**Kick-off: AC servo motor for machine-tool axes**

We supply axis drives to a large machine-tool builder, who reopens our price every year. Their new gantry and feed axes need an AC servo motor that drives a pulley or pinion directly. We expect 6,000 a year. The full cost, encoder included, should stay under €640, and must leave us something to give at each price round.

**Ratings**
- 27 N m continuous at standstill, 12 N m continuous at 4500 rpm, 90 N m for short peaks.
- The inverter runs from 400 V mains (600 V DC link). It gives 30 A continuous and 100 A for a moment.
- Torque ripple at slow feed below 2% of the standstill torque, since it shows on the workpiece.
- 1500 N radial load at the middle of the shaft end, with 20,000 h bearing life at 4500 rpm.

**Fixed interfaces**
- Flange 155 mm square, spigot 130 j6 x 3.5 mm, four M10 bolts on a 165 mm circle, tightened from the motor side.
- Plain shaft end 32 k6 x 58 mm with an M12 centre thread.
- Power plug M40 x 1.5 and 17-pole signal plug M23 x 1; both cables arrive from behind.
- The control reads a 5 V absolute multi-turn encoder with 2048 periods per turn, and a winding temperature sensor.

**Room and mass**
- Guards stand 80 mm from the shaft axis on three sides. On the fourth there are 145 mm.
- 400 mm behind the flange face, connectors included.
- 30 kg at most. Fitters use a hoist, so it needs lifting points.

**Surroundings**
- Coolant splash and chips: IP65.
- Air from -15 to 40 °C. No fan, compressed air or cooling water is available.
- The axis is held by other means; no brake.
- The encoder must be replaceable with the motor still bolted to the machine.

---

**What sets the size**

Three cases govern. Standstill torque sets the copper heat, 4500 rpm sets the iron heat and bearing life, and the 90 N m peak loads the mechanical joints. With no fan, heat limits the continuous ratings.

A smaller motor with a gearbox is the first alternative. At 3:1 it would have to turn at 13,500 rpm, and it adds backlash and another sealed unit. An induction motor avoids magnets, but its rotor makes heat where it is hardest to remove. If that halves the usable shear in the air gap, the active length doubles from 176 to 352 mm, and with ends and encoder it passes 400 mm. I choose a direct permanent-magnet motor.

The guards allow a 155 mm square body. A stator of 140 mm leaves 7.5 mm of housing at the flats. With an 86 mm bore and a 176 mm stack, 27 N m needs 27 / (2π x 0.043² x 0.176) = 13 kPa of gap shear, which is moderate for a motor cooled by still air.

**Eight poles and thin sheet**

Four poles would need about twice the iron behind the slots: 14 mm instead of 7. That would take about a third of the slot depth. Eight poles keep the slots deep but raise the frequency to 300 Hz at 4500 rpm. The stator is therefore stamped from 0.35 mm M270-35A; in 0.5 mm sheet the eddy loss would double, as (0.5 / 0.35)². The rotor sees a nearly steady field, so cheaper 0.5 mm M400-50A serves there.

**Winding to suit the inverter**

There are 36 slots and 36 equal coils, each of 14 turns of 1.25 mm wire. Each phase has four parallel paths of three coils, so 42 turns in series. At an estimated 0.95 T in the gap they give about 1.2 N m/A. Standstill then takes 27 / 1.2 = 23 A, or 5.7 A per path and 4.7 A/mm². The induced voltage at 4500 rpm is 1.2 x 471 / √3 = 326 V. The winding's own reactance brings it to an estimated 355 V under load, below the 424 V that a 600 V link can supply.

Coils on single teeth would shorten the end turns, but they bring more field harmonics into the magnets. Length isn't short here, so I keep the distributed winding. Polyester film lines the slots and parts the two coil layers. Four copper rings join the paths and the star point.

**A rotor that runs smoothly and holds its magnets**

Thirty-two bought magnets sit in four rows on flats of the rotor sheets. They are 4 mm thick in the middle and 1.6 mm at the edges, which softens the change between poles. With 36 slots and 8 poles the cogging repeats every 5°, so the rows are staggered by 1.25° to cancel it.

At 4500 rpm a 30 g magnet pulls outward with 0.03 x 471² x 0.04 = 270 N. A glass-fibre bandage 0.4 mm thick carries this at about 19 MPa, where it bears hundreds. It leaves 0.6 mm of running clearance a side. Die-cast discs at both ends take balancing putty.

**Shaft and bearings**

The bearing centres are 260 mm apart, and the radial load acts 50.5 mm ahead of the front one. That bearing carries 1500 x 310.5 / 260 = 1.79 kN, or 1.83 kN with its share of the rotor. A 6307 rated at 33.2 kN lasts (33.2 / 1.83)³ million turns, which is 22,100 h. A 6207 at 25.5 kN would last about 10,000 h and fail the brief.

The front bearing is fixed by a shoulder and retaining ring on the shaft and by a screwed keeper in the shield. The rear 6205 floats against a wave washer of 140 N, so the shaft can grow with heat. The C45 shaft is weakest at the retaining ring's groove. Its 17 MPa of bending and 13 MPa of torsion, tripled for the notch, make 85 MPa together; C45 endures about 200.

**Housing and shields at 6,000 a year**

A die-cast housing 237 mm long would need draft; 1° adds 4 mm to bore out at one end. An extrusion in 6063-T6 has none, and its eight hollows save metal for nothing extra per piece. It is sawn, bored and drilled. Heated to 160 °C, its bore grows by 0.45 mm and slips over the stator. Cold, it grips with 0.21 to 0.25 mm of interference. If both run 100 K hotter, 0.15 mm of that goes; the last 0.06 mm holds about 1200 N m at a friction of 0.1. Two dog-point screws set the stator's angle; alone they would carry 90 N m at about 52 MPa shear, of some 800.

The shields and rear cover have ribs, bosses and pockets, so they are die-cast in A380. In the front shield, four corner pockets give access to the M10 mounting bolts and house the heads of the M8 screws that hold the housing. Both sets share the 165 mm circle, which keeps the body inside the flange's square. Each pocket needs a slide in the die, which this volume can carry.

**Keeping coolant out**

O-rings seal both shields and the cover, and rubber gaskets lie under both connectors. A gamma ring turns with the shaft and runs against the front shield. Bonded washers seal the keeper screws and the rear shield screws, whose holes open into sealed rooms.

**Encoder and leads at the rear**

The encoder is bought. Its 1:10 cone sits in the shaft's tail under an M5 screw. Bolting its body rigidly to the shield would load its small bearings as the shaft grows, so a 0.4 mm spring plate holds it instead: stiff against turning, soft along the axis.

Both sockets point rearward. The phase leads rise through a grommet under the power connector, with a loop of slack so that the connector can be lifted. The encoder cable and two sensor leads run to the signal connector on the rear shield.

**Assembly and service**

1. Stack, line and wind the stator, fit the rings and impregnate. Shrink the housing on.
2. Press discs and sheets on the shaft, glue the magnets, wind the bandage and balance.
3. Fit the rear bearing, slip on the keeper, then fit the front bearing, retaining ring and front shield.
4. Guide this group in from the front on a fixture, because the magnets pull sideways.
5. Fit the rear shield, connectors, encoder, cover and shaft seal.

To change the encoder, remove the cover's four screws, the plug, two M3 screws and the M5 screw. The new one must be set to the rotor's field.

**Check against the brief**

- **27 N m at standstill:** to be tested. Copper loss is 12 paths x 5.7² x 0.38 Ω = 150 W. A surface of 0.22 m² at 12 W/m²K sheds it with a rise of about 60 K. At the worst rotor angle one phase makes 100 W of it; that phase's temperature must be worked out.
- **12 N m at 4500 rpm:** to be tested, and the main weak spot. Iron loss is an estimated 350 W and copper loss 30 W; at 120 °C the surface sheds only 0.22 x 12 x 80 = 210 W. The buyer must say whether the machine can draw 170 W through the flange; if not, the stator needs thinner sheet and the housing needs fins on the connector side. Polyester film, usable to about 130 °C, leaves little margin over an estimated 120 °C; aramid must replace it.
- **90 N m peak:** strength met in the shaft and stator keys; the current, an estimated 90 A with saturation, is to be tested against 100 A.
- **Continuous current and voltage:** met by calculation, 23 A of 30 A and an estimated 355 V of 424 V.
- **Ripple:** to be tested.
- **Radial load and bearing life:** not shown. The 22,100 h has only 3% to spare in load and leaves out the magnets' side pull; if that adds over 60 N, a 6308 is needed. Grease life is to be worked out and tested.
- **Flange, shaft end, plugs, encoder signals and temperature sensor:** met: 155 mm square, 130 j6 x 3.5, 165 mm circle; 32 k6 x 58, M12; M40 x 1.5, 17-pole M23 x 1; 2048 periods, 5 V; KTY84.
- **Room:** met by the motor itself. The body reaches 78 of 80 mm to the sides with the rating plate, 127.5 of 145 mm on the connector side, and 349.5 of 400 mm behind the flange with the signal dust cap on. Some 52 mm remain behind the signal socket and 92 mm behind the power socket; whether the mating plugs and their cables' bends fit there must be drawn; if not, the sockets must move forward.
- **Mass:** met, 25.5 of 30 kg.
- **Lifting:** met with two M8 eyes, rated 140 kg each upright. They are offset from the axis, so the motor hangs slightly rolled.
- **IP65 and -15 to 40 °C:** to be tested. The pressed metal lid of the power connector has no rubber seal; if it leaks, it needs one.
- **No fan or water, no brake:** met in layout.
- **Encoder change in place:** all screws are reached from the rear; freeing the cone from the shaft is to be tested, as a 1:10 cone can stick; it may need a jacking thread.
- **€640:** not costed, nor is the margin for price rounds; both need quotes. The extruded housing, die-cast shields, stamped sheets, single coil type and plain rotor steel serve it.

design.py (build123d, millimetres) builds the pieces and their assembly, and ends with product, the parts list, where each made piece names the folder of its shop programs. Its other words: bodies: what moves as one, the first standing still; joins: how the copies of a body hold; joints: a tree, each at 0 in the pose drawn; cables: drawn only; order: each copy with the way it comes from, and how far; show: about six seconds of the product at work; stands: false if it is held, hung or bolted down; mounted: what a wall, door or bench holds; yearly: how many are made in a year; spec: the ratings, loads, sizes and flows of such a product; drives: what moves each axis; tools: tool points with their payload; tolerances: datums, sizes and fits that matter, by piece. Part 1 of 2:

FILE: design.py
"""AC servo motor: 27 N m, 4500 rpm, eight poles, absolute encoder, plain shaft, IP65.

The shaft runs along x and the flange face is x = 0. Pieces that lie on the axis are built
along their own Z, with Y up; on_axis() lays them in place.
"""
from functools import cache
from math import cos, radians, sin, sqrt, tan

from build123d import *

# ---------------------------------------------------------------- body
FRAME, CORNER = 155, 17.5
HALF = FRAME / 2
DIAGONAL = (FRAME - CORNER) / sqrt(2)  # axis to a corner chamfer
FRONT_L, HOUSING_L, REAR_L, COVER_L = 60, 225, 50, 11
REAR_X = -FRONT_L - HOUSING_L
COVER_X = REAR_X - REAR_L
STOCK = 0.5  # on cast faces that are machined
CAST_FILLET = 1  # inside corners of die castings
LEAD = 0.5  # lead-in chamfers
SQUEEZE = 0.1  # interference of the contact inserts and of the seal's cup
BARB = 0.5  # of latches and snap beads
TAP_DRILL = {2.5: 2.05, 3: 2.5, 4: 3.3, 5: 4.2, 6: 5, 8: 6.8, 12: 10.2}
PITCH = {2.5: 0.45, 3: 0.5, 4: 0.7, 5: 0.8, 6: 1, 8: 1.25, 12: 1.75}
CLEARANCE = {3: 3.4, 4: 4.5, 5: 5.5, 8: 9, 10: 11}
DRILL_POINT = 140

# ---------------------------------------------------------------- flange, IEC 60072 FF165 (IM B5)
SPIGOT_D, SPIGOT_H, BOLT_CIRCLE = 130, 3.5, 165
FLANGE_T, COLLAR_T = 11.5, 10
NECK_FLATS = (50, 60)  # what the pockets leave of each flat, at the flange and at the collar
GROOVE_R, GROOVE_DEPTH, GROOVE_EDGE = 12, 4, 3  # room for the mounting bolt and its key
NECK_DRAFT, NECK_FILLET, NECK_WALL = 2, 3, 3.5
SCREW_SEAT_Z, SCREW_SEAT_W = -50.2, 14
FACE_FLOOR, FRONT_WEB, RIB = -4, 4.5, 3.5  # ribbed recess inside the spigot
FLANGE_CORE, COLLAR_CORE, FLANGE_SLOT, FLANGE_SLOT_R = 8, 7, (14, 4.4), 71.5  # pockets that thin flange and collar
SEAL_ROOM_D, SEAL_Z, SHAFT_HOLE_D = 56, -4.5, 36

# ---------------------------------------------------------------- joints of housing and shields
REGISTER_D, REGISTER_PLAY, REGISTER_L, REGISTER_DEPTH = 150, 0.07, 6, 6.5
RING_BORE, RING_CORD, RING_GROOVE_W, RING_AT = 147, 2, 2.7, 2.5
SHIELD_THREAD, SHIELD_HOLE = 18, 22
SEAL_WASHER_T = 1  # bonded washers under the screws that pass into the sealed rooms
DOWEL_D, DOWEL_L, DOWEL_R, DOWEL_IN, DOWEL_HOLE_D = 4, 10, 91.5, 6, 4.2
EXTRUDED_BORE = 138
VOID = [(41, 73.5, 1.5), (57, 73.5, 1.5), (60, 70, 1.5), (51.5, 65, 3), (49, 59, 1.5), (41, 65, 1.5)]  # eight hollows of the profile
CORNER_CORE = [(34, 74, 1), (58, 74, 1.5), (61.5, 70.5, 1.5), (58, 67.5, 3), (52, 65, 4), (49, 60.5, 1.2), (34, 70, 1)]  # and of the shields' corners

# ---------------------------------------------------------------- stator
STATOR_SHEET_T, ROTOR_SHEET_T, STACK_L, STACK_FRONT = 0.35, 0.5, 176, -69
STACK_REAR = STACK_FRONT - STACK_L
STATOR_COUNT, ROTOR_COUNT = round(STACK_L / STATOR_SHEET_T), round(STACK_L / ROTOR_SHEET_T)
STATOR_D, STATOR_GRIP, STATOR_BORE = 140, 0.1, 86
# The housing is shrunk on at 160 C. Its seat is bored to T7, so that it still grips when the motor is hot; it is drawn at its nominal size
STATOR_SEAT_FIT = [-0.147, -0.107]
SLOTS, TOOTH_W, SLOT_MOUTH, SLOT_LIP, SLOT_TOP, SLOT_FOOT, SLOT_FILLET = 36, 3.9, 2.4, 0.8, 44.3, 63, 1.5
SLOT_PITCH = 360 / SLOTS
SEAMS, SEAM_R = 4, 1.5  # grooves for the welds along the stack
# Two dog-point screws under the power connector clock and key the stack in a notch behind a tooth.
KEY_Y, KEY_W, KEY_FLOOR, KEY_X = -6, 4.2, 67.7, (-232, -212)
KEY_SCREW_L, DOG_D, DOG_L = 10, 4, 3
LINER_T, LINER_OUT, WEDGE_T, WEDGE_W = 0.5, 3, 1, 3.8
COIL_SPAN, LAYER_R, LAYER_GAP, LAYER_W, LAYER_CORNER = 4, 55, 0.25, 4.2, 1
BEND_OUT, SLOPE_L, NOSE_L, BUNDLE_ANGLE, NOSE_ANGLE = 3.5, 15, 5.5, 8.4, 8.8
HEAD_L = BEND_OUT + SLOPE_L + NOSE_L  # end turns
HEAD_R = SLOT_FOOT - LINER_T + 0.1
TAPE_T, PHASE_WIRE, PHASE_RING_OPEN, PHASE_RING_TURN = 0.5, 2, 10, -75
PHASE_RING_R = HEAD_R + TAPE_T + PHASE_WIRE / 2
PHASE_RING_X = {name: STACK_REAR - 4.5 * k for k, name in enumerate(("star", "W", "U", "V"), 1)}
SENSOR_D, SENSOR_L, SENSOR_R, SENSOR_ANGLE = 3, 16, 54, 110

# ---------------------------------------------------------------- rotor
SHAFT_END_D, SHAFT_END_L, SHAFT_CHAMFER = 32, 58, 1  # IEC 60072 shaft end
K6 = 0.01  # middle of the fit k6, on the shaft end and the bearing journals
CENTRE_THREAD, CENTRE_HOLE, CENTRE_MOUTH = 28, 37, 18  # DIN 332 M12
COLLAR_D, CORE_SEAT_D, CORE_GRIP, TAIL_D, TAIL_END = 45, 40, 0.08, 32, -296
RELIEF_W, RELIEF_DEPTH = 2, 0.25  # grinding reliefs
POLES, RINGS, STAGGER = 8, 4, 1.25
CORE_D, MAGNET_SEAT, CORE_HOLE_D, CORE_HOLE_R = 82.4, 38, 10, 29
MAGNET_W, MAGNET_D, MAGNET_PLAY, BANDAGE_T = 28, 84, 0.2, 0.4
RING_L = STACK_L / RINGS
DISC_D, DISC_T, DISC_WEB, DISC_POCKETS = 82, 6, 2.5, 12

# ---------------------------------------------------------------- bearings and shaft seal
FRONT_BEARING, FRONT_BEARING_X = (35, 80, 21), -32  # 6307, fixed; x of its rear face
REAR_BEARING, REAR_BEARING_X = (25, 52, 15), -289  # 6205, floating
BEARING_PROUD, BEARING_SLIDE = 0.15, 0.02
SEAT_FLOOR = FRONT_BEARING_X + FRONT_BEARING[2]
HUB_END = FRONT_BEARING_X + BEARING_PROUD
CLIP_ROOM_D, CLIP_ROOM_Z = 62, -8.5
CLIP_GROOVE_D, CLIP_GROOVE_W, CLIP_T = 33, 1.6, 1.5  # DIN 471, 35
KEEPER_D, KEEPER_BORE, KEEPER_T, KEEPER_CIRCLE, KEEPER_BOSS_D = 114, 63, 5, 98, 11
WAVE_D, WAVE_BORE, WAVE_T, WAVES, WAVE_PRESS = 51.4, 44, 0.6, 4, 0.3
GAMMA_D, GAMMA_W = 52, 4.5

# ---------------------------------------------------------------- rear shield and cover
REAR_DRAFT, REAR_WALL, REAR_FLOOR, REAR_HOLE_D, REAR_HUB_D = 0.7, 5, -10.5, 42, 61
REAR_HUB_END = REAR_BEARING_X + REAR_BEARING[2] - REAR_X
REAR_SHRINK = REAR_L * tan(radians(REAR_DRAFT))
COVER_SCREW, COVER_BOSS_R, COVER_THREAD = (71, 42), 7, 8
COVER_TOP, COVER_DRAFT, COVER_EDGE, COVER_SEAT, COVER_BORE_D = 3, 1.5, 1, -6, 7.6
LIP_PLAY, LIP_T, LIP_H = 0.3, 2, 2
COVER_CORD, COVER_GROOVE_W, COVER_GROOVE_H = 1.5, 2, 1.2
BOSS_CORES, EYE_CORE, BOSS_CORE_D = (140, 85), (43, 69), 7.6  # pins that hollow the bosses from the joint face
GROMMET_AT, GROMMET_HOLE = (-38, 38), 8

# ---------------------------------------------------------------- encoder
ENCODER_D, ENCODER_L, ENCODER_X, ENCODER_CIRCLE = 56, 42, -299, 34
ENCODER_SHAFT_D, ENCODER_SHAFT_L, ENCODER_PLUG, ENCODER_PLUG_Z = 14, 28, (16, 6), -33
TAPER_D, TAPER, TAPER_L, TAPER_DEPTH = 9.25, 0.1, 10, 12  # 1:10 encoder cone
TAIL_THREAD, TAIL_HOLE = 25, 29
SUPPORT_T, SUPPORT_BEND, SUPPORT_W, SUPPORT_D, SUPPORT_BORE = 0.4, 2.4, 22, 52, 22
SUPPORT_KNEE, SUPPORT_STEP, SUPPORT_TIP, SUPPORT_SLOT = 30.5, 9, 66, 8
POST_R, POST_D, POST_THREAD = 60, 8, 7.5
POST_TOP = ENCODER_X - SUPPORT_STEP + SUPPORT_T - REAR_X

# ---------------------------------------------------------------- power connector, size 1.5
FOOT, FOOT_T, FOOT_HOLES, FOOT_X = 83, 10, 72, -238.5
FOOT_SEAT, FOOT_BORE_D, FOOT_THREAD = 5, 8, 9
BARREL_R, BARREL_Z = 24, 26
BARREL_WALL, BARREL_END, POWER_DRAFT = 3.5, 5.5, 1.5
SOCKET_D, SOCKET_PITCH, SOCKET_L, SOCKET_ROOT = 40, 1.5, 27.5, 1.5  # M40 x 1.5
SOCKET_THREAD, SOCKET_RELIEF, SOCKET_BORE, SOCKET_THROAT = 20, (37.7, 4), 34, 30
LID_D, LID_T = 46, 1.2
LID_SEAT_D, LID_GRIP, LID_L, LID_WALL, LID_HOLLOW = 36, 0.1, 5, 1.5, 4.5  # a cup that grips like a core plug
POWER_GASKET, POWER_GASKET_T, POWER_RECESS = (80, 52), 2, 1.6
INSERT_L, POWER_PIN_R, PIN_TAIL, LATCH_L, LATCH_T = 12, 9, 8, 6.5, 0.8
LEAD_HOLE_X, LEAD_HOLE_D, LEAD_WALL, LOOP_X, LOOP_R = PHASE_RING_X["U"], 22, 10, -234, 12.5
EARTH_AT, LUG_T, LUG_L, EARTH_WASHER_T = (-268, 16), 1, 16, 0.5
POWER_CAP_D, POWER_CAP_L = 42.5, 28

# ---------------------------------------------------------------- signal connector, M23 x 1 on a 25 mm flange
SIGNAL_AT, SIGNAL_FLANGE, SIGNAL_FLANGE_T, SIGNAL_HOLES = (-315.5, -44.5), 25, 3, 19.8
PAD_W, PAD_H, PAD_FROM, PAD_TO = 36, 1, -15.5, -47
COLUMN_W, COLUMN_CORNER, COLUMN_H = 23, 6.4, 31.5
SIGNAL_Z, SIGNAL_NECK_D, SIGNAL_NECK_L, SIGNAL_D, SIGNAL_PITCH, SIGNAL_L = 19, 24, 14.5, 23, 1, 32
SIGNAL_BORE, SIGNAL_HOLE_D, SIGNAL_INSERT_AT, BUSH_L = 19, 12, 12, 8
SIGNAL_RELIEF, SIGNAL_THREAD, SIGNAL_TAP_HOLE, PAD_RIB = (21.7, 3.5), 6, 7.5, (6, 9)
SIGNAL_GASKET, SIGNAL_GASKET_T, SIGNAL_RECESS = (22, 15), 1, 0.8
SIGNAL_CAP_D, SIGNAL_CAP_RIM, SIGNAL_CAP_L = 26, (28, 4), 19.5

# ---------------------------------------------------------------- lifting eyes (DIN 580 M8) and rating plate
EYE_D, EYE_BORE, EYE_COLLAR, EYE_SHANK = 36, 20, 20, 13
FRONT_EYE, REAR_EYE, REAR_EYE_TURN = (-14, -17), (-317.5, 42), 102
EYE_THREAD, EYE_HOLE, EYE_BOSS_W, EYE_BOSS_H = 15, 17.5, 14, 21
REAR_EYE_SEAT = HALF - 0.7  # spot face in the drafted top
PLATE, PLATE_T, PLATE_R, PLATE_X = (100, 50), 0.5, 3, -150


def polar(r, angle):
    return (r * cos(radians(angle)), r * sin(radians(angle)))


def square(w, h=None):
    """The corners of a centred rectangle."""
    return [(i * w / 2, j * (h or w) / 2) for i, j in ((1, 1), (-1, 1), (-1, -1), (1, -1))]


DIAGONALS = (45, 135, 225, 315)
CORNER_SCREWS = [polar(BOLT_CIRCLE / 2, a) for a in DIAGONALS]
KEEPER_SCREWS = [polar(KEEPER_CIRCLE / 2, a) for a in DIAGONALS]
ENCODER_SCREWS = [polar(ENCODER_CIRCLE / 2, a) for a in DIAGONALS]
COVER_SCREWS = square(2 * COVER_SCREW[0], 2 * COVER_SCREW[1])
POSTS = [(POST_R, 0), (-POST_R, 0)]
FRONT_DOWEL, REAR_DOWEL = polar(DOWEL_R, 315), polar(DOWEL_R, 225)
VOIDS, CORNER_CORES = ([[(i * p[k], j * p[1 - k], p[2]) for p in hollow] for i, j in square(2) for k in (0, 1)] for hollow in (VOID, CORNER_CORE))
FOOT_SCREWS = [(FOOT_X + x, y) for x, y in square(FOOT_HOLES)]
SIGNAL_SCREWS = [(SIGNAL_AT[0] + x, SIGNAL_AT[1] + y) for x, y in square(SIGNAL_HOLES)]
BELOW = (Align.CENTER, Align.CENTER, Align.MAX)
ABOVE = (Align.CENTER, Align.CENTER, Align.MIN)


# ================================================================ sketches and features that pieces share
def figure(points, plane=Plane.XY):
    """A polygon on a plane; a third number rounds that corner."""
    if sum(a[0] * b[1] - b[0] * a[1] for a, b in zip(points, points[1:] + points[:1])) < 0:
        points = points[::-1]
    with BuildSketch(plane) as sketch:
        Polygon(*[p[:2] for p in points], align=None)
        for x, y, radius in (p for p in points if len(p) == 3):
            fillet(sketch.vertices().sort_by_distance((x, y, 0))[0], radius)
    return sketch.sketch


def half_section(points):
    """(radius, z) points, to be revolved about Z."""
    return figure(points, Plane.XZ)


def closed(points, r=0):
    """Closes a turned contour onto the radius r."""
    return [(r, points[0][1]), *points, (r, points[-1][1])]


def annulus(outer, inner, z=0):
    with BuildSketch(Plane.XY.offset(z)) as sketch:
        Circle(outer / 2)
        Circle(inner / 2, mode=Mode.SUBTRACT)
    return sketch.sketch


def outline_points(inset=0):
    """The body's square with its four chamfers."""
    flat = HALF - inset
    end = (DIAGONAL - inset) * sqrt(2) - flat
    return [(flat, -end), (flat, end), (end, flat), (-end, flat), (-flat, end), (-flat, -end), (-end, -flat), (end, -flat)]


def outline(z, inset=0):
    return figure(outline_points(inset), Plane.XY.offset(z))


def blind_hole(d, depth, thread=0):
    """A drilled hole down from z = 0; if tapped, at its major diameter for that length."""
    r = (TAP_DRILL[d] if thread else d) / 2
    mouth = [(d / 2, 0), (d / 2, -thread), (r, -thread)] if thread else [(r, 0)]
    with BuildPart() as hole:
        revolve(half_section([(0, 0), *mouth, (r, -depth), (0, -depth - r / tan(radians(DRILL_POINT / 2)))]), Axis.Z)
    return hole.part


def from_top(x, y, x0=0, height=HALF):
    """The place over (x, y) on the top of a piece whose origin lies at x0 on the axis."""
    return Location((y, height, x - x0), (-90, 0, 0))


def from_rear(point, z):
    return Location((*point, z), (180, 0, 0))


def top_boss(y, width, height, z, length):
    """A block under the top wall that keeps a tapped hole blind, drawn rearward from z."""
    with BuildPart() as boss:
        top, foot, r = HALF - 2, HALF - height, round(width / 3)
        left, right = y - width / 2, y + width / 2
        extrude(figure([(left, top), (left, foot, r), (right, foot, r), (right, top)], Plane.XY.offset(z)), -length)
        draft([f for f in boss.faces() if f.bounding_box().size.Z > 1], Plane.XY.offset(z).reverse(), 1)
    return boss.part


# ================================================================ front shield
def neck_floor(z):
    """From the axis to a pocket's floor, along the diagonal."""
    front, rear = ((HALF + flat / 2) / sqrt(2) for flat in NECK_FLATS)
    return front + (rear - front) * (-FLANGE_T - z) / (FRONT_L - COLLAR_T - FLANGE_T)


def neck_prism(grow=0):
    """All that lies outside the floor and groove of the pocket on +X."""
    with BuildPart() as prism:
        with BuildSketch(Plane.XY.offset(-FRONT_L)) as section:
            with Locations((neck_floor(-FRONT_L), 0)):
                with Locations((-grow, 0)):
                    Rectangle(50, 110, align=(Align.MIN, Align.CENTER))
                with Locations((GROOVE_R - GROOVE_DEPTH, 0)):
                    Circle(GROOVE_R + grow)
            fillet([v for v in section.vertices() if 1 < abs(v.Y) < 30], GROOVE_EDGE)
        way = Vector(neck_floor(0) - neck_floor(-FRONT_L), 0, FRONT_L)
        extrude(amount=way.length, dir=way)
    return prism.part


@cache
def neck_pocket():
    """A corner pocket on +X: drafted end walls, rounded into the floor, and a flat seat for the shield screw."""
    inner, outer = DIAGONAL - 35, DIAGONAL + 10
    lean = [(DIAGONAL - r) * tan(radians(NECK_DRAFT)) for r in (inner, outer)]
    rear = COLLAR_T - FRONT_L
    walls = [(inner, rear + lean[0]), (outer, rear + lean[1]), (outer, -FLANGE_T - lean[1]), (inner, -FLANGE_T - lean[0])]
    with BuildPart() as pocket:
        extrude(figure(walls, Plane.XZ), 50, both=True)
        add(neck_prism(), mode=Mode.INTERSECT)
        fillet([e for e in pocket.edges() if e.bounding_box().size.Z < 1 and e.bounding_box().max.X < 80], NECK_FILLET)
        with BuildSketch(Plane.XY.offset(SCREW_SEAT_Z)):
            with Locations((BOLT_CIRCLE / 2 + SCREW_SEAT_W * sqrt(2), 0)):
                RectangleRounded(3 * SCREW_SEAT_W, 3 * SCREW_SEAT_W, SCREW_SEAT_W / 2, rotation=45)
        extrude(amount=3)
    return pocket.part


@cache
def front_shield_skin():
    with BuildPart() as skin:
        extrude(outline(-FRONT_L - STOCK), FRONT_L + 2 * STOCK)
        with PolarLocations(0, 4, 45):
            add(neck_pocket(), mode=Mode.SUBTRACT)
    return skin.part


def core_pin(d, depth):
    """A tapered pin of the die, from z = 0."""
    with BuildPart() as pin:
        revolve(half_section(closed([(d / 2, 0), (d / 2 - 0.04 * abs(depth), depth, 0.8)])), Axis.Z)
    return pin.part


def corner_cores(z, depth, hole):
    """Pockets that thin the corners, and leads for their holes, from the plane z."""
    mouths = [figure(core, Plane.XY.offset(z)) for core in CORNER_CORES]
    floors = [Pos(0, 0, depth) * offset(mouth, -0.07 * abs(depth)) for mouth in mouths]
    with BuildPart() as cores:
        for sections in zip(mouths, floors):
            loft(sections, ruled=True)
        with Locations(*[(*p, z) for p in CORNER_SCREWS]):
            add(core_pin(hole - 2 * STOCK, 1.2 * depth))
        with Locations((0, 0, z)), PolarLocations(DOWEL_R, 4, 45):
            add(core_pin(DOWEL_HOLE_D - 2 * STOCK, 0.8 * depth))
    return cores.part


@cache
def front_shield_casting():
    """Die casting, fed through a skin across the shaft hole."""
    web, hub, seat = FACE_FLOOR - FRONT_WEB, HUB_END - STOCK, FRONT_BEARING[1] / 2 - STOCK
    mouth, ledge = REGISTER_D / 2 - STOCK, REGISTER_DEPTH - STOCK - FRONT_L
    nose, rim, well = SPIGOT_H + STOCK, SPIGOT_D / 2 + STOCK, SEAL_ROOM_D / 2 - STOCK
    with BuildPart() as room:
        revolve(half_section([
            (0, CLIP_ROOM_Z - STOCK), (CLIP_ROOM_D / 2 - 0.8, CLIP_ROOM_Z - STOCK, 0.5), (CLIP_ROOM_D / 2 - STOCK, SEAT_FLOOR - STOCK), (seat - 0.5, SEAT_FLOOR - STOCK, 0.5),
            (seat + 0.2, hub), (seat + 4.8, hub), (seat + 5.7, web, 1.5), (59, web, 3), (64, web + 4.5, 3), (mouth - 1.4, web + 4.5, 1.5),
            (mouth - 0.3, ledge), (0, ledge)]), Axis.Z)
        with PolarLocations(0, 4, 45):
            add(neck_prism(NECK_WALL), mode=Mode.SUBTRACT)
        with BuildSketch(Plane.XY.offset(FACE_FLOOR)):
            with Locations(*KEEPER_SCREWS):
                Circle(KEEPER_BOSS_D / 2 + 0.6)
            with PolarLocations(KEEPER_CIRCLE / 2, 4, 45):
                Rectangle(7, KEEPER_BOSS_D + 1.2, align=(Align.MAX, Align.CENTER))
        extrude(amount=hub - FACE_FLOOR, taper=1.5, mode=Mode.SUBTRACT)
        with BuildSketch(Plane.XY):
            with PolarLocations(59.5, 4):
                Rectangle(35, RIB + 1)
            with PolarLocations(58, 4, 45):
                Rectangle(22, RIB + 1)
        extrude(amount=-24, taper=2, mode=Mode.SUBTRACT)
        add(top_boss(FRONT_EYE[1], EYE_BOSS_W, EYE_BOSS_H, 0, EYE_BOSS_W / 2 - FRONT_EYE[0]), mode=Mode.SUBTRACT)
    with BuildPart() as recess:
        revolve(half_section([(well + 4.5, nose), (well + 5.1, FACE_FLOOR), (rim - 5.1, FACE_FLOOR), (rim - 4.5, nose)]), Axis.Z)
        with BuildSketch(Plane.XY.offset(FACE_FLOOR)):
            with PolarLocations(46.5, 8, 22.5):
                Rectangle(33, RIB)
        extrude(amount=SPIGOT_H - 1 - FACE_FLOOR, taper=4, mode=Mode.SUBTRACT)
        fillet(recess.edges().filter_by_position(Axis.Z, FACE_FLOOR - 1, 0), CAST_FILLET)
    with BuildPart() as casting:
        add(front_shield_skin())
        revolve(half_section(closed([(rim + 0.2, STOCK), (rim, nose)])), Axis.Z)
        revolve(half_section(closed([(well, nose), (well - 0.5, SEAL_Z + STOCK)])), Axis.Z, mode=Mode.SUBTRACT)
        revolve(half_section(closed([(mouth - 0.3, ledge), (mouth + 0.2, -FRONT_L - STOCK)])), Axis.Z, mode=Mode.SUBTRACT)
        add([room.part, recess.part], mode=Mode.SUBTRACT)
        add([corner_cores(STOCK, -FLANGE_CORE, CLEARANCE[10]), corner_cores(-FRONT_L - STOCK, COLLAR_CORE, CLEARANCE[8])], mode=Mode.SUBTRACT)
        with BuildSketch(Plane.XY.offset(STOCK)):
            with PolarLocations(FLANGE_SLOT_R, 4, 45):
                SlotOverall(*FLANGE_SLOT, rotation=90)
            with Locations((FRONT_EYE[1], FLANGE_SLOT_R - 2.5)):
                SlotOverall(EYE_BOSS_W - 4, 6)
        extrude(amount=-FLANGE_CORE, taper=4, mode=Mode.SUBTRACT)
        for z, depth in ((FACE_FLOOR, -13), (hub, 12)):
            with Locations(*[(*p, z) for p in KEEPER_SCREWS]):
                add(core_pin(CLEARANCE[5] - 2 * STOCK, depth), mode=Mode.SUBTRACT)
        with Locations(from_top(*FRONT_EYE)):
            add(core_pin(TAP_DRILL[8] - 2 * STOCK, 1 - EYE_HOLE), mode=Mode.SUBTRACT)
    return casting.part


FLANGE_CUT = [(SPIGOT_D / 2 - LEAD, SPIGOT_H), (SPIGOT_D / 2, SPIGOT_H - LEAD), (SPIGOT_D / 2, 0)]
SEAL_CUT = [(SEAL_ROOM_D / 2 + LEAD, SPIGOT_H), (SEAL_ROOM_D / 2, SPIGOT_H - LEAD), (SEAL_ROOM_D / 2, SEAL_Z), (SHAFT_HOLE_D / 2, SEAL_Z)]
FRONT_SEAT_CUT = [(FRONT_BEARING[1] / 2 + LEAD, HUB_END), (FRONT_BEARING[1] / 2, HUB_END + LEAD), (FRONT_BEARING[1] / 2, SEAT_FLOOR),
                  (CLIP_ROOM_D / 2, SEAT_FLOOR), (CLIP_ROOM_D / 2, CLIP_ROOM_Z), (SHAFT_HOLE_D / 2, CLIP_ROOM_Z)]
HUB_FACE_R = KEEPER_D / 2


def register_cut(z, way):
    """The recess that takes a spigot of the housing, from the face z inward; its mouth leads the O-ring in."""
    r = REGISTER_D / 2
    return [(r + LEAD, z), (r, z + way * 2 * LEAD), (r, z + way * REGISTER_DEPTH)]


def make_front_shield():
    with BuildPart() as shield:
        add(front_shield_casting())
        revolve(half_section([(0, 6), (0, SPIGOT_H), *FLANGE_CUT, (FRAME, 0), (FRAME, 6)]), Axis.Z, mode=Mode.SUBTRACT)
        revolve(half_section(closed(SEAL_CUT + FRONT_SEAT_CUT[::-1] + [(HUB_FACE_R, HUB_END), (HUB_FACE_R, HUB_END - 2)])), Axis.Z, mode=Mode.SUBTRACT)
        split(bisect_by=Plane.XY.offset(-FRONT_L))
        revolve(half_section(closed(register_cut(-FRONT_L, 1))), Axis.Z, mode=Mode.SUBTRACT)
        with Locations(*CORNER_SCREWS):
            Cylinder(CLEARANCE[10] / 2, FLANGE_T + 2, align=BELOW, mode=Mode.SUBTRACT)
        with Locations(*[(*p, -FRONT_L) for p in CORNER_SCREWS]):
            Cylinder(CLEARANCE[8] / 2, COLLAR_T + 2, align=ABOVE, mode=Mode.SUBTRACT)
        with Locations(*KEEPER_SCREWS):
            Cylinder(CLEARANCE[5] / 2, -FRONT_BEARING_X, align=BELOW, mode=Mode.SUBTRACT)
        with Locations(from_rear(FRONT_DOWEL, -FRONT_L)):
            add(blind_hole(DOWEL_HOLE_D, DOWEL_IN), mode=Mode.SUBTRACT)
        with Locations(from_top(*FRONT_EYE)):
            add(blind_hole(8, EYE_HOLE, EYE_THREAD), mode=Mode.SUBTRACT)
    return shield.part


# ================================================================ stator housing (z = 0 at its rear shoulder)
def spigot_cut(z, way):
    """A spigot of the housing, from its end to the shoulder z."""
    r, end = (REGISTER_D - REGISTER_PLAY) / 2, z + way * REGISTER_L
    return [(r - LEAD, end), (r, end - way * LEAD), (r, z)]


HOUSING_END = HOUSING_L + REGISTER_L
STATOR_SEAT_CUT = [(STATOR_D / 2 + LEAD, HOUSING_END), (STATOR_D / 2, HOUSING_END - 2 * LEAD), (STATOR_D / 2, STACK_REAR - REAR_X)]
FOOT_HOLE, DOWEL_HOLE = FOOT_THREAD + 2, DOWEL_IN + 1.5


def make_stator_housing():
    with BuildPart() as housing:
        with BuildSketch(Plane.XY.offset(-REGISTER_L)):
            add(outline(0))
            Circle(EXTRUDED_BORE / 2, mode=Mode.SUBTRACT)
            add([figure(void) for void in VOIDS], mode=Mode.SUBTRACT)
        extrude(amount=HOUSING_L + 2 * REGISTER_L)
        for z, way in ((0, -1), (HOUSING_L, 1)):
            revolve(half_section(closed(spigot_cut(z, way), FRAME)), Axis.Z, mode=Mode.SUBTRACT)
            extrude(annulus(FRAME, RING_BORE, z + way * RING_AT), RING_GROOVE_W / 2, both=True, mode=Mode.SUBTRACT)
        revolve(half_section(closed(STATOR_SEAT_CUT)), Axis.Z, mode=Mode.SUBTRACT)
        with Locations(*[(*p, HOUSING_L) for p in CORNER_SCREWS]):
            add(blind_hole(8, SHIELD_HOLE, SHIELD_THREAD), mode=Mode.SUBTRACT)
        with Locations(*[from_rear(p, 0) for p in CORNER_SCREWS]):
            add(blind_hole(8, SHIELD_HOLE, SHIELD_THREAD), mode=Mode.SUBTRACT)
        with Locations(Location((*FRONT_DOWEL, HOUSING_L)), from_rear(REAR_DOWEL, 0)):
            add(blind_hole(DOWEL_D, DOWEL_HOLE), mode=Mode.SUBTRACT)
        with Locations(*[from_top(*p, REAR_X) for p in FOOT_SCREWS]):
            add(blind_hole(4, FOOT_HOLE, FOOT_THREAD), mode=Mode.SUBTRACT)
        for place, d in (((LEAD_HOLE_X, 0), LEAD_HOLE_D), (EARTH_AT, 4), *(((x, KEY_Y), 6) for x in KEY_X)):
            with Locations(from_top(*place, REAR_X)):
                Cylinder(d / 2, 20, align=BELOW, mode=Mode.SUBTRACT)
        with Locations(from_top(LEAD_HOLE_X, 0, REAR_X)):
            Cone(LEAD_HOLE_D / 2, LEAD_HOLE_D / 2 + LEAD, LEAD, align=BELOW, mode=Mode.SUBTRACT)
    return housing.part


# ================================================================ rear shield (z = 0 at its front face) and cover
def chamber(grow=0, z=0):
    """The mouth of the encoder chamber: it follows the wall and passes inside the cover screws."""
    with BuildSketch(Plane.XY.offset(z)) as sketch:
        add(figure([(*p, 6 + grow) for p in outline_points(REAR_SHRINK + REAR_WALL - grow)]))
        wall = HALF - REAR_SHRINK - REAR_WALL + grow
        with Locations(*COVER_SCREWS):
            Circle(COVER_BOSS_R - grow, mode=Mode.SUBTRACT)
        fillet([v for v in sketch.vertices() if abs(abs(v.X) - wall) < 0.01 and abs(abs(v.Y) - COVER_SCREW[1]) < COVER_BOSS_R - grow + 0.01], 4 + grow)
    return sketch.sketch


@cache
def rear_shield_casting():
    """Die casting with a sliding pin for the eye's hole, fed through a skin across the shaft hole."""
    mouth, web, seat, hub = REGISTER_D / 2 - STOCK, STOCK - REGISTER_DEPTH, REAR_BEARING[1] / 2 - STOCK, REAR_HUB_D / 2
    end, deep = -REAR_L - STOCK, REAR_L + STOCK + REAR_FLOOR
    with BuildPart() as room:
        extrude(chamber(z=end), deep)
        draft([f for f in room.faces() if f.bounding_box().size.Z > 1], Plane.XY.offset(end), 1)
        fillet(room.faces().sort_by(Axis.Z)[-1].edges(), 1.5)
        add(top_boss(REAR_EYE[1], EYE_BOSS_W, EYE_BOSS_H, REAR_FLOOR, REAR_FLOOR + REAR_X - REAR_EYE[0] + EYE_BOSS_W / 2), mode=Mode.SUBTRACT)
        for x, y in SIGNAL_SCREWS[1:3]:
            add(top_boss(y, *PAD_RIB, REAR_FLOOR, REAR_FLOOR + REAR_X - x + 4), mode=Mode.SUBTRACT)
        with BuildSketch(Plane.XY.offset(REAR_FLOOR)):
            with Locations(*POSTS):
                Circle(POST_D / 2 + 0.4)
        extrude(amount=POST_TOP - STOCK - REAR_FLOOR, taper=2, mode=Mode.SUBTRACT)
    with BuildPart() as casting:
        extrude(outline(STOCK), end - STOCK, taper=REAR_DRAFT)
        with BuildSketch(Plane.XY.offset(STOCK)):
            with Locations((SIGNAL_AT[1], HALF + PAD_H + 2 * STOCK)):
                Rectangle(PAD_W, 8, align=(Align.CENTER, Align.MAX))
        extrude(amount=PAD_TO - STOCK, taper=REAR_DRAFT)
        add([room.part, corner_cores(STOCK, -COLLAR_CORE, CLEARANCE[8])], mode=Mode.SUBTRACT)
        for places, depth in ((square(*BOSS_CORES), 36), ([EYE_CORE], 25)):
            with Locations(*[(*p, STOCK) for p in places]):
                add(core_pin(BOSS_CORE_D, -depth), mode=Mode.SUBTRACT)
        with Locations(*[(*p, end) for p in COVER_SCREWS]):
            add(core_pin(TAP_DRILL[4] - STOCK, COVER_THREAD), mode=Mode.SUBTRACT)
        with Locations(from_top(*REAR_EYE, REAR_X)):
            add(core_pin(TAP_DRILL[8] - 2 * STOCK, -EYE_HOLE), mode=Mode.SUBTRACT)
        revolve(half_section(closed([(mouth + 0.2, STOCK), (mouth - 0.2, web), (mouth - 7, web), (mouth - 7, -REGISTER_DEPTH)])), Axis.Z, mode=Mode.SUBTRACT)
        revolve(half_section([(0, -REGISTER_DEPTH), (0, web), (seat - 0.5, web), (seat + 0.2, REAR_HUB_END + STOCK), (hub, REAR_HUB_END + STOCK),
                              (hub + 0.8, web + 1), (hub + 2.3, -REGISTER_DEPTH)]), Axis.Z)
        for angle in range(0, 360, 60):
            rib = Plane.XY.rotated((0, 0, angle)).offset(-REGISTER_DEPTH)
            loft([figure([(hub - 2, -2.3), (50, -2.3), (50, 2.3), (hub - 2, 2.3)], rib),
                  figure([(hub - 2, -1.6), (hub + 3, -1.6), (hub + 3, 1.6), (hub - 2, 1.6)], rib.offset(14))], ruled=True)
    return casting.part


REAR_SEAT_R = (REAR_BEARING[1] + BEARING_SLIDE) / 2
REAR_SEAT_CUT = [(REAR_SEAT_R + LEAD, REAR_HUB_END), (REAR_SEAT_R, REAR_HUB_END - LEAD), (REAR_SEAT_R, -REGISTER_DEPTH),
                 (REAR_HOLE_D / 2, -REGISTER_DEPTH), (REAR_HOLE_D / 2, REAR_FLOOR)]
REGISTER_FLOOR_R = 65
COVER_HOLE, POST_HOLE = COVER_THREAD + 2.5, POST_THREAD + 2


def make_rear_shield():
    with BuildPart() as shield:
        add(rear_shield_casting())
        split(bisect_by=Plane.XY.offset(-REAR_L))
        split(bisect_by=Plane.XY.offset(REAR_HUB_END), keep=Keep.BOTTOM)
        extrude(annulus(2 * FRAME, 2 * REGISTER_FLOOR_R), 1, mode=Mode.SUBTRACT)
        revolve(half_section(closed(register_cut(0, -1), REGISTER_FLOOR_R)), Axis.Z, mode=Mode.SUBTRACT)
        revolve(half_section(closed(REAR_SEAT_CUT)), Axis.Z, mode=Mode.SUBTRACT)
        # The connector pad is faced; its run-out to the parting line is milled down to the top.
        steps = [(HALF, 1), (HALF, PAD_FROM), (HALF + PAD_H, PAD_FROM), (HALF + PAD_H, -REAR_L), (HALF + 5, -REAR_L), (HALF + 5, 1)]
        extrude(figure(steps, Plane.YZ), HALF, both=True, mode=Mode.SUBTRACT)
        with Locations(*[(*p, POST_TOP) for p in POSTS]):
            Cylinder(POST_D, 1, align=BELOW, mode=Mode.SUBTRACT)
        with Locations(*[from_rear(p, POST_TOP) for p in POSTS]):
            add(blind_hole(3, POST_HOLE, POST_THREAD), mode=Mode.SUBTRACT)
        with Locations(*[from_rear(p, -REAR_L) for p in COVER_SCREWS]):
            add(blind_hole(4, COVER_HOLE, COVER_THREAD), mode=Mode.SUBTRACT)
        with Locations(*CORNER_SCREWS):
            Cylinder(CLEARANCE[8] / 2, 1 - REAR_FLOOR, align=BELOW, mode=Mode.SUBTRACT)
        with Locations(GROMMET_AT):
            Cylinder(GROMMET_HOLE / 2, 1 - REAR_FLOOR, align=BELOW, mode=Mode.SUBTRACT)
        with Locations(REAR_DOWEL):
            add(blind_hole(DOWEL_HOLE_D, DOWEL_IN), mode=Mode.SUBTRACT)
        with Locations(from_top(*SIGNAL_AT, REAR_X, HALF + PAD_H)):
            Cylinder(SIGNAL_HOLE_D / 2, 10, align=BELOW, mode=Mode.SUBTRACT)
        with Locations(*[from_top(*p, REAR_X, HALF + PAD_H) for p in SIGNAL_SCREWS]):
            add(blind_hole(2.5, SIGNAL_TAP_HOLE, SIGNAL_THREAD), mode=Mode.SUBTRACT)
        with Locations(from_top(*REAR_EYE, REAR_X, REAR_EYE_SEAT)):
            Cylinder(EYE_COLLAR / 2 + 1, 2, align=ABOVE, mode=Mode.SUBTRACT)
            add(blind_hole(8, EYE_HOLE, EYE_THREAD), mode=Mode.SUBTRACT)
    return shield.part


@cache
def rear_cover_casting():
    """A shallow lid with a lip that enters the chamber; z = 0 is its sealing face."""
    with BuildPart() as room:
        extrude(chamber(-LIP_PLAY - LIP_T, LIP_H), COVER_TOP - COVER_L - LIP_H, taper=3)
        with BuildSketch(Plane.XY.offset(COVER_TOP - COVER_L)):
            with PolarLocations(52, 4):
                Rectangle(40, 3)
            with PolarLocations(62, 4, 45):
                Rectangle(60, 3)
            add(annulus(69, 63))
        extrude(amount=3, taper=5, mode=Mode.SUBTRACT)
        fillet(room.edges().group_by(Axis.Z)[0], CAST_FILLET)
    with BuildPart() as casting:
        extrude(outline(STOCK, REAR_SHRINK), -COVER_L - STOCK, taper=COVER_DRAFT)
        chamfer(casting.faces().sort_by(Axis.Z)[0].edges(), COVER_EDGE / 2)
        extrude(chamber(-LIP_PLAY, STOCK), LIP_H - STOCK)
        add(room.part, mode=Mode.SUBTRACT)
        with Locations(*[(*p, COVER_SEAT) for p in COVER_SCREWS]):
            Cone(COVER_BORE_D / 2 + 0.35, COVER_BORE_D / 2, COVER_L + COVER_SEAT, align=BELOW, mode=Mode.SUBTRACT)
    return casting.part


def cover_groove():
    """The centre line of the cover's O-ring."""
    return chamber(REAR_WALL / 2).wire()


def make_rear_cover():
    with BuildPart() as cover:
        add(rear_cover_casting())
        with BuildSketch():
            Rectangle(FRAME, FRAME)
            add(chamber(-LIP_PLAY), mode=Mode.SUBTRACT)
        extrude(amount=LIP_H, mode=Mode.SUBTRACT)
        with BuildSketch():
            for side, mode in ((1, Mode.ADD), (-1, Mode.SUBTRACT)):
                add(Face(cover_groove().offset_2d(side * COVER_GROOVE_W / 2)), mode=mode)
        extrude(amount=-COVER_GROOVE_H, mode=Mode.SUBTRACT)
        with Locations(*COVER_SCREWS):
            Cylinder(CLEARANCE[4] / 2, COVER_L, align=BELOW, mode=Mode.SUBTRACT)
    return cover.part


# ================================================================ stator (z = 0 at the rear of the stack)
def slot_half(r, inset=0):
    """Half the width of a slot between parallel teeth."""
    return r * tan(radians(SLOT_PITCH / 2)) - (TOOTH_W / 2 + inset) / cos(radians(SLOT_PITCH / 2))


def slot_points():
    side = [(STATOR_BORE / 2 - 1, SLOT_MOUTH / 2), (STATOR_BORE / 2 + SLOT_LIP, SLOT_MOUTH / 2, 0.3),
            (SLOT_TOP - 0.1, slot_half(SLOT_TOP - 0.1), 0.3), (SLOT_FOOT, slot_half(SLOT_FOOT), SLOT_FILLET)]
    return side + [(p[0], -p[1], *p[2:]) for p in side[::-1]]


KEY_NOTCH = [(KEY_Y + x, KEY_FLOOR + 1.5 + y) for x, y in square(KEY_W, 3)]


def make_stator_sheet():
    with BuildPart() as sheet:
        with BuildSketch():
            add(annulus(STATOR_D + STATOR_GRIP, STATOR_BORE))
            with PolarLocations(0, SLOTS):
                add(figure(slot_points()), mode=Mode.SUBTRACT)
            with PolarLocations(STATOR_D / 2, SEAMS, 45):
                Circle(SEAM_R, mode=Mode.SUBTRACT)
            add(figure(KEY_NOTCH), mode=Mode.SUBTRACT)
        extrude(amount=STATOR_SHEET_T)
    return sheet.part


def liner_points():
    top, foot = SLOT_TOP + WEDGE_T, SLOT_FOOT - LINER_T
    side = [(foot, slot_half(foot, LINER_T), SLOT_FILLET - LINER_T), (top, slot_half(top, LINER_T)), (top, slot_half(top)), (SLOT_FOOT, slot_half(SLOT_FOOT), SLOT_FILLET)]
    return side + [(p[0], -p[1], *p[2:]) for p in side[::-1]]


def make_slot_liner():
    with BuildPart() as liner:
        extrude(figure(liner_points(), Plane.XY.offset(-LINER_OUT)), STACK_L + 2 * LINER_OUT)
    return liner.part


def make_slot_wedge():
    with BuildPart() as wedge:
        with Locations((SLOT_TOP + WEDGE_T / 2, 0, -LINER_OUT)):
            Box(WEDGE_T, WEDGE_W, STACK_L + 2 * LINER_OUT, align=ABOVE)
    return wedge.part


def make_layer_separator():
    """It parts the two coil sides in a slot, which may belong to different phases."""
    with BuildPart() as strip:
        with Locations((LAYER_R, 0, -LINER_OUT)):
            Box(2 * LAYER_GAP, LAYER_W, STACK_L + 2 * LINER_OUT, align=ABOVE)
        chamfer(strip.edges().filter_by(Axis.X), LAYER_CORNER)
    return strip.part


def coil_side(layer, angle):
    """The bundle of wires as the slot shapes it."""
    side = [(r, slot_half(r, LINER_T), SLOT_FILLET - LINER_T) for r in layer]
    return figure(side + [(r, -half, corner) for r, half, corner in side[::-1]], Plane.XY.offset(-BEND_OUT).rotated((0, 0, angle)))


def coil_leg(layer, angle, z):
    """The bundle as it spreads in the end turns."""
    near, far = (layer[0] + 0.1) / cos(radians(BUNDLE_ANGLE / 2)), layer[1] + 0.05
    corners = [polar(near, -BUNDLE_ANGLE / 2), polar(far, -BUNDLE_ANGLE / 2), polar(far, BUNDLE_ANGLE / 2), polar(near, BUNDLE_ANGLE / 2)]
    with BuildSketch(Plane.XY.offset(z).rotated((0, 0, angle))) as section:
        with BuildLine():
            Polyline(corners[2], corners[3], corners[0], corners[1])
            ThreePointArc(corners[1], (far, 0), corners[2])
        make_face()
    return section.sketch


def make_coil():
    """One side lies in the top of a slot, the other in the bottom of the fourth slot on."""
    # 14 turns of 1.25 mm wire, drawn as their bundle
    top, bottom = (SLOT_TOP + WEDGE_T, LAYER_R - LAYER_GAP), (LAYER_R + LAYER_GAP, SLOT_FOOT - LINER_T)
    reach = COIL_SPAN * SLOT_PITCH / 2
    nose = [(top[0] + 0.05, 0), (HEAD_R, 0), (HEAD_R, NOSE_L, NOSE_L - 1), (top[0] + 0.05, NOSE_L, NOSE_L - 1)]
    with BuildPart() as coil:
        for layer, angle in ((top, -reach), (bottom, reach)):
            extrude(coil_side(layer, angle), STACK_L + 2 * BEND_OUT)
            for z, way in ((-BEND_OUT, -1), (STACK_L + BEND_OUT, 1)):
                loft([coil_leg(layer, angle * (1 - k / 3), z + way * SLOPE_L * k / 3) for k in range(4)])
        for z, way in ((-BEND_OUT - SLOPE_L, -1), (STACK_L + BEND_OUT + SLOPE_L, 1)):
            section = figure([(p[0], z + way * p[1], *p[2:]) for p in nose], Plane.XZ.rotated((0, 0, -NOSE_ANGLE / 2)))
            revolve(section, Axis.Z, NOSE_ANGLE)
    return coil.part


def make_phase_ring():
    """An open hoop of varnished copper that joins the four paths of a phase, or all twelve at the star point."""
    with BuildPart() as ring:
        with BuildSketch(Plane.XZ):
            with Locations((PHASE_RING_R, 0)):
                Circle(PHASE_WIRE / 2)
        revolve(axis=Axis.Z, revolution_arc=360 - PHASE_RING_OPEN)
    return ring.part


def sleeve(bore, wall, length):
    with BuildPart() as tube:
        extrude(annulus(bore + 2 * wall, bore), length)
    return tube.part


def make_phase_separator():
    # The papers between the coil groups are drawn as one band between the layers
    return sleeve(2 * LAYER_R - 0.35, 0.2, SLOPE_L - 1)


def make_lacing_tape():
    """It binds the end turns; at the rear it also insulates them from the phase rings."""
    # Its two layers are drawn as one sleeve
    return sleeve(2 * HEAD_R, TAPE_T, SLOPE_L)


def make_temperature_sensor():
    with BuildPart() as sensor:
        Cylinder(SENSOR_D / 2, SENSOR_L, rotation=(90, 0, 0))
        fillet(sensor.edges().filter_by(GeomType.CIRCLE), 0.5)
    return sensor.part


# ================================================================ rotor
END_R, TAIL_R, COLLAR_R = (SHAFT_END_D + K6) / 2, TAIL_D / 2, COLLAR_D / 2
FRONT_JOURNAL_R, REAR_JOURNAL_R = ((bearing[0] + K6) / 2 for bearing in (FRONT_BEARING, REAR_BEARING))
CORE_R = (CORE_SEAT_D + CORE_GRIP) / 2
CORE_STOP, CORE_END, REAR_SHOULDER = STACK_FRONT + DISC_T, STACK_REAR - DISC_T - 2, REAR_X + REAR_HUB_END
SHAFT_RELIEFS = [(END_R, 0, 1), (FRONT_JOURNAL_R, FRONT_BEARING_X, 1), (CORE_R, CORE_STOP, -1), (REAR_JOURNAL_R, REAR_SHOULDER, -1)]


def drive_end(stock=0):
    """The shaft's contour from its front end to the collar, with stock on what is ground."""
    end, journal = END_R + stock, FRONT_JOURNAL_R + stock
    return [(END_R - SHAFT_CHAMFER, SHAFT_END_L), (end, SHAFT_END_L - SHAFT_CHAMFER - stock), (end, 0), (FRONT_JOURNAL_R - LEAD, 0), (journal, -LEAD - stock),
            (journal, FRONT_BEARING_X), (COLLAR_R - LEAD, FRONT_BEARING_X), (COLLAR_R, FRONT_BEARING_X - LEAD)]


def tail_end(stock=0):
    """The same from its rear end; a long cone leads the sheets on."""
    journal, core = REAR_JOURNAL_R + stock, CORE_R + stock
    return [(REAR_JOURNAL_R - LEAD, TAIL_END), (journal, TAIL_END + 2 * (LEAD + stock)), (journal, REAR_SHOULDER), (TAIL_R - LEAD, REAR_SHOULDER),
            (TAIL_R, REAR_SHOULDER + LEAD), (TAIL_R, CORE_END - 2 * (CORE_R - TAIL_R)), (core, CORE_END + 2 * stock), (core, CORE_STOP), (COLLAR_R - LEAD, CORE_STOP), (COLLAR_R, CORE_STOP + LEAD)]


CENTRE_CUT = [(CENTRE_MOUTH / 2, SHAFT_END_L), (6, SHAFT_END_L - (CENTRE_MOUTH / 2 - 6) / tan(radians(30)))]
TAPER_CUT = [(TAPER_D / 2, TAIL_END), ((TAPER_D - TAPER * TAPER_DEPTH) / 2, TAIL_END + TAPER_DEPTH)]


def make_shaft():
    with BuildPart() as shaft:
        revolve(half_section(closed(drive_end() + tail_end()[::-1])), Axis.Z)
        for r, z, way in SHAFT_RELIEFS:
            extrude(annulus(2 * r + 1, 2 * (r - RELIEF_DEPTH), z), way * RELIEF_W, mode=Mode.SUBTRACT)
        extrude(annulus(COLLAR_D, CLIP_GROOVE_D, SEAT_FLOOR), CLIP_GROOVE_W, mode=Mode.SUBTRACT)
        for cut in (CENTRE_CUT, TAPER_CUT):
            revolve(half_section(closed(cut)), Axis.Z, mode=Mode.SUBTRACT)
        with Locations((0, 0, SHAFT_END_L)):
            add(blind_hole(12, CENTRE_HOLE, CENTRE_THREAD), mode=Mode.SUBTRACT)
        with Locations(from_rear((0, 0), TAIL_END)):
            add(blind_hole(5, TAIL_HOLE, TAIL_THREAD), mode=Mode.SUBTRACT)
    return shaft.part


def magnet_seat_points():
    half = (MAGNET_W + MAGNET_PLAY) / 2
    return [(MAGNET_SEAT, -half), (CORE_D / 2 + 1, -half), (CORE_D / 2 + 1, half), (MAGNET_SEAT, half)]


def make_rotor_sheet():
    with BuildPart() as sheet:
        with BuildSketch():
            add(annulus(CORE_D, CORE_SEAT_D))
            with PolarLocations(0, POLES):
                add(figure(magnet_seat_points()), mode=Mode.SUBTRACT)
            with PolarLocations(CORE_HOLE_R, POLES):
                Circle(CORE_HOLE_D / 2, mode=Mode.SUBTRACT)
        extrude(amount=ROTOR_SHEET_T)
    return sheet.part


def make_magnet():
    """Loaf-shaped: its edges are 0.4 as thick as its middle."""
    with BuildPart() as magnet:
        with BuildSketch(Plane.XY.offset(MAGNET_PLAY / 2)):
            Circle(MAGNET_D / 2)
            with Locations((MAGNET_SEAT, 0)):
                Rectangle(10, MAGNET_W, align=(Align.MIN, Align.CENTER), mode=Mode.INTERSECT)
        extrude(amount=RING_L - MAGNET_PLAY)
    return magnet.part


def make_bandage():
    # Two wound layers of tape, drawn as one sleeve
    return sleeve(MAGNET_D, BANDAGE_T, STACK_L)


@cache
def balancing_disc_casting():
    """Its pockets take the balancing putty; it is fed through a skin across the bore."""
    bore, rim = CORE_SEAT_D / 2 - STOCK, DISC_D / 2
    with BuildPart() as pockets:
        revolve(half_section([(bore + 6, DISC_T), (bore + 6.4, DISC_WEB), (rim - 3.9, DISC_WEB), (rim - 3.5, DISC_T)]), Axis.Z)
        with BuildSketch(Plane.XY.offset(DISC_WEB)):
            with PolarLocations((bore + rim) / 2, DISC_POCKETS):
                Rectangle(rim - bore, 3)
        extrude(amount=DISC_T, taper=5, mode=Mode.SUBTRACT)
        fillet(pockets.edges().filter_by_position(Axis.Z, 0, DISC_T - 0.1), CAST_FILLET)
    with BuildPart() as casting:
        revolve(half_section([(0, -STOCK), (rim, -STOCK), (rim - 0.3, DISC_T), (bore + 0.2, DISC_T), (bore - 0.2, DISC_WEB), (0, DISC_WEB)]), Axis.Z)
        add(pockets.part, mode=Mode.SUBTRACT)
    return casting.part


DISC_BORE_CUT = [(CORE_SEAT_D / 2 + LEAD, 0), (CORE_SEAT_D / 2, LEAD), (CORE_SEAT_D / 2, DISC_T)]


def make_balancing_disc():
    with BuildPart() as disc:
        add(balancing_disc_casting())
        split(bisect_by=Plane.XY)
        revolve(half_section(closed(DISC_BORE_CUT)), Axis.Z, mode=Mode.SUBTRACT)
    return disc.part


# ================================================================ bearings and seals
def make_bearing_keeper():
    with BuildPart() as keeper:
        extrude(annulus(KEEPER_D, KEEPER_BORE), KEEPER_T)
        with Locations(*KEEPER_SCREWS):
            Hole(5 / 2)
    return keeper.part

def bearing_ring(bearing, outer):
    """A ring of a deep-groove ball bearing with non-contact seals."""
    # Seals and balls go with the outer ring, and the balls are drawn as their track
    bore, outside, width = bearing
    pitch, ball = (bore + outside) / 4, 0.15 * (outside - bore)
    land, back = pitch - 0.6 * ball, pitch + 0.6 * ball
    with BuildPart() as ring:
        if outer:
            seal = [(back, width - 0.5), (land + 0.05, width - 0.5), (land + 0.05, width - 1.5), (back, width - 1.5)]
            revolve(half_section([(back, 0), (outside / 2, 0, 0.6), (outside / 2, width, 0.6), (back, width), *seal, *[(r, width - z) for r, z in seal[::-1]]]), Axis.Z)
            with Locations((0, 0, width / 2)):
                Torus(pitch, ball)
        else:
            revolve(half_section([(bore / 2, 0, 0.6), (land, 0), (land, width), (bore / 2, width, 0.6)]), Axis.Z)
            with Locations((0, 0, width / 2)):
                Torus(pitch, ball + 0.02, mode=Mode.SUBTRACT)
    return ring.part


def make_front_bearing_inner_ring():
    return bearing_ring(FRONT_BEARING, False)


def make_front_bearing_outer_ring():
    return bearing_ring(FRONT_BEARING, True)


def make_rear_bearing_inner_ring():
    return bearing_ring(REAR_BEARING, False)


def make_rear_bearing_outer_ring():
    return bearing_ring(REAR_BEARING, True)


def make_retaining_ring():
    lugs = [(18.9, 4), (18.9, -4)]
    with BuildPart() as clip:
        with BuildSketch():
            with Locations((-0.9, 0)):
                Circle(CLIP_GROOVE_D / 2 + 3)
            with Locations(*lugs):
                Circle(2.9)
                Circle(1.25, mode=Mode.SUBTRACT)
            Circle(CLIP_GROOVE_D / 2, mode=Mode.SUBTRACT)
            Rectangle(30, 3, align=(Align.MIN, Align.CENTER), mode=Mode.SUBTRACT)
        extrude(amount=CLIP_T)
    return clip.part


def make_wave_washer():
    # It is 1.2 higher than its room and presses with 140 N; it is drawn only WAVE_PRESS higher
    swing = REAR_BEARING_X - (REAR_X - REGISTER_DEPTH) + WAVE_PRESS - WAVE_T
    with BuildPart() as spring:
        for flank in range(2 * WAVES):
            sections = []
            for angle in [(flank + k / 6) * 180 / WAVES for k in range(7)]:
                z = swing * (1 - cos(radians(WAVES * angle))) / 2
                strip = [(WAVE_BORE / 2, z), (WAVE_D / 2, z), (WAVE_D / 2, z + WAVE_T), (WAVE_BORE / 2, z + WAVE_T)]
                sections.append(figure(strip, Plane.XZ.rotated((0, 0, angle))))
            loft(sections)
    return spring.part


def make_gamma_ring_cup():
    bore, rim = FRONT_JOURNAL_R - SQUEEZE / 2, GAMMA_D / 2
    with BuildPart() as cup:
        revolve(half_section([(bore, 0.8), (bore, GAMMA_W, 0.8), (rim, GAMMA_W, 0.8), (rim, 0.8), (rim - 0.6, 0.8), (rim - 0.6, GAMMA_W - 0.6),
                              (bore + 0.6, GAMMA_W - 0.6), (bore + 0.6, 0.8)]), Axis.Z)
    return cup.part


def make_gamma_ring_lip():
    root = FRONT_JOURNAL_R - SQUEEZE / 2 + 0.6
    with BuildPart() as lip:
        revolve(half_section([(root, 1.4), (root, GAMMA_W - 0.6), (root + 3, GAMMA_W - 0.6), (root + 3, 2.4), (root + 6.6, 0.4), (root + 6.2, -0.15),
                              (root + 5.6, -0.15), (root + 2, 1.4)]), Axis.Z)
    return lip.part


def make_shield_o_ring():
    with BuildPart() as ring:
        Torus((RING_BORE + RING_CORD) / 2, RING_CORD / 2)
    return ring.part


def make_cover_o_ring():
    """As it lies in the cover's groove."""
    path = cover_groove()
    with BuildPart() as ring:
        with BuildSketch(Plane(path @ 0, z_dir=path % 0)):
            Circle(COVER_CORD / 2)
        sweep(path=path)
    return ring.part


def grommet(hole, bore, wall, lip=1.5):
    r = hole / 2
    with BuildPart() as ring:
        revolve(half_section(closed([(r + lip, -lip, 1), (r + lip, 0), (r, 0), (r, wall), (r + lip, wall), (r + lip, wall + lip, 1)], bore / 2)), Axis.Z)
    return ring.part


def make_sensor_grommet():
    return grommet(GROMMET_HOLE, 5, -REGISTER_DEPTH - REAR_FLOOR)


def make_power_grommet():
    return grommet(LEAD_HOLE_D, 18, LEAD_WALL)


def washer(outside, bore, t):
    # The rubber lip of a sealing washer and the teeth of a lock washer aren't drawn
    return sleeve(bore, (outside - bore) / 2, t)


def make_keeper_seal():
    return washer(10, 5.7, SEAL_WASHER_T)


def make_shield_seal():
    return washer(13, 8.7, SEAL_WASHER_T)


def make_earth_washer():
    return washer(8, 4.3, EARTH_WASHER_T)


# ================================================================ encoder (z = 0 at the front of its body)
def make_encoder_body():
    r, bore = ENCODER_D / 2, ENCODER_SHAFT_D / 2 + 0.05
    with BuildPart() as body:
        revolve(half_section([(bore, 0), (r, 0, 0.5), (r, -14), (r - 0.6, -14), (r - 0.6, -16), (r, -16), (r, -ENCODER_L, 2), (bore, -ENCODER_L)]), Axis.Z)
        with Locations(*ENCODER_SCREWS):
            Hole(3 / 2, 8)
        with Locations((0, r, ENCODER_PLUG_Z)):
            Box(ENCODER_PLUG[0], 12, ENCODER_PLUG[1], mode=Mode.SUBTRACT)  # socket on the encoder's board
    return body.part


def make_encoder_shaft():
    gauge = TAIL_END - ENCODER_X
    rear = gauge - ENCODER_SHAFT_L
    contour = [((TAPER_D - TAPER * TAPER_L) / 2, gauge + TAPER_L), ((TAPER_D + TAPER) / 2, gauge - 1), (ENCODER_SHAFT_D / 2, gauge - 1), (ENCODER_SHAFT_D / 2, rear)]
    with BuildPart() as shaft:
        revolve(half_section(closed(contour, 2.65)), Axis.Z)
    return shaft.part


def make_encoder_plug():
    with BuildPart() as plug:
        Box(ENCODER_PLUG[0] + SQUEEZE / 2, 10, ENCODER_PLUG[1], align=(Align.CENTER, Align.MIN, Align.CENTER))
        chamfer(plug.faces().sort_by(Axis.Y)[0].edges(), LEAD)
    return plug.part


def make_torque_support():
    """A spring plate on the encoder's face; two long cranked wings take up axial growth, and their slots let its zero be set."""
    t, inner, outer = SUPPORT_T, SUPPORT_BEND, SUPPORT_BEND + SUPPORT_T
    root, low = SUPPORT_D / 2 - 5, -SUPPORT_STEP
    wing = [(root, 0), (SUPPORT_KNEE, 0, inner), (SUPPORT_KNEE, low, outer), (SUPPORT_TIP, low), (SUPPORT_TIP, low + t),
            (SUPPORT_KNEE + t, low + t, inner), (SUPPORT_KNEE + t, t, outer), (root, t)]
    with BuildPart() as support:
        extrude(figure(wing, Plane.XZ), SUPPORT_W / 2, both=True)
        fillet(support.edges().filter_by(Axis.Z).group_by(Axis.X)[-1], 3)
        with BuildSketch(Plane.XY.offset(low)):
            with Locations(POSTS[0]):
                SlotCenterToCenter(SUPPORT_SLOT, CLEARANCE[3], rotation=90)
        extrude(amount=t, mode=Mode.SUBTRACT)
        mirror(about=Plane.YZ)
        extrude(annulus(SUPPORT_D, SUPPORT_BORE), t)
        with Locations(*ENCODER_SCREWS):
            Hole(CLEARANCE[3] / 2)
    return support.part
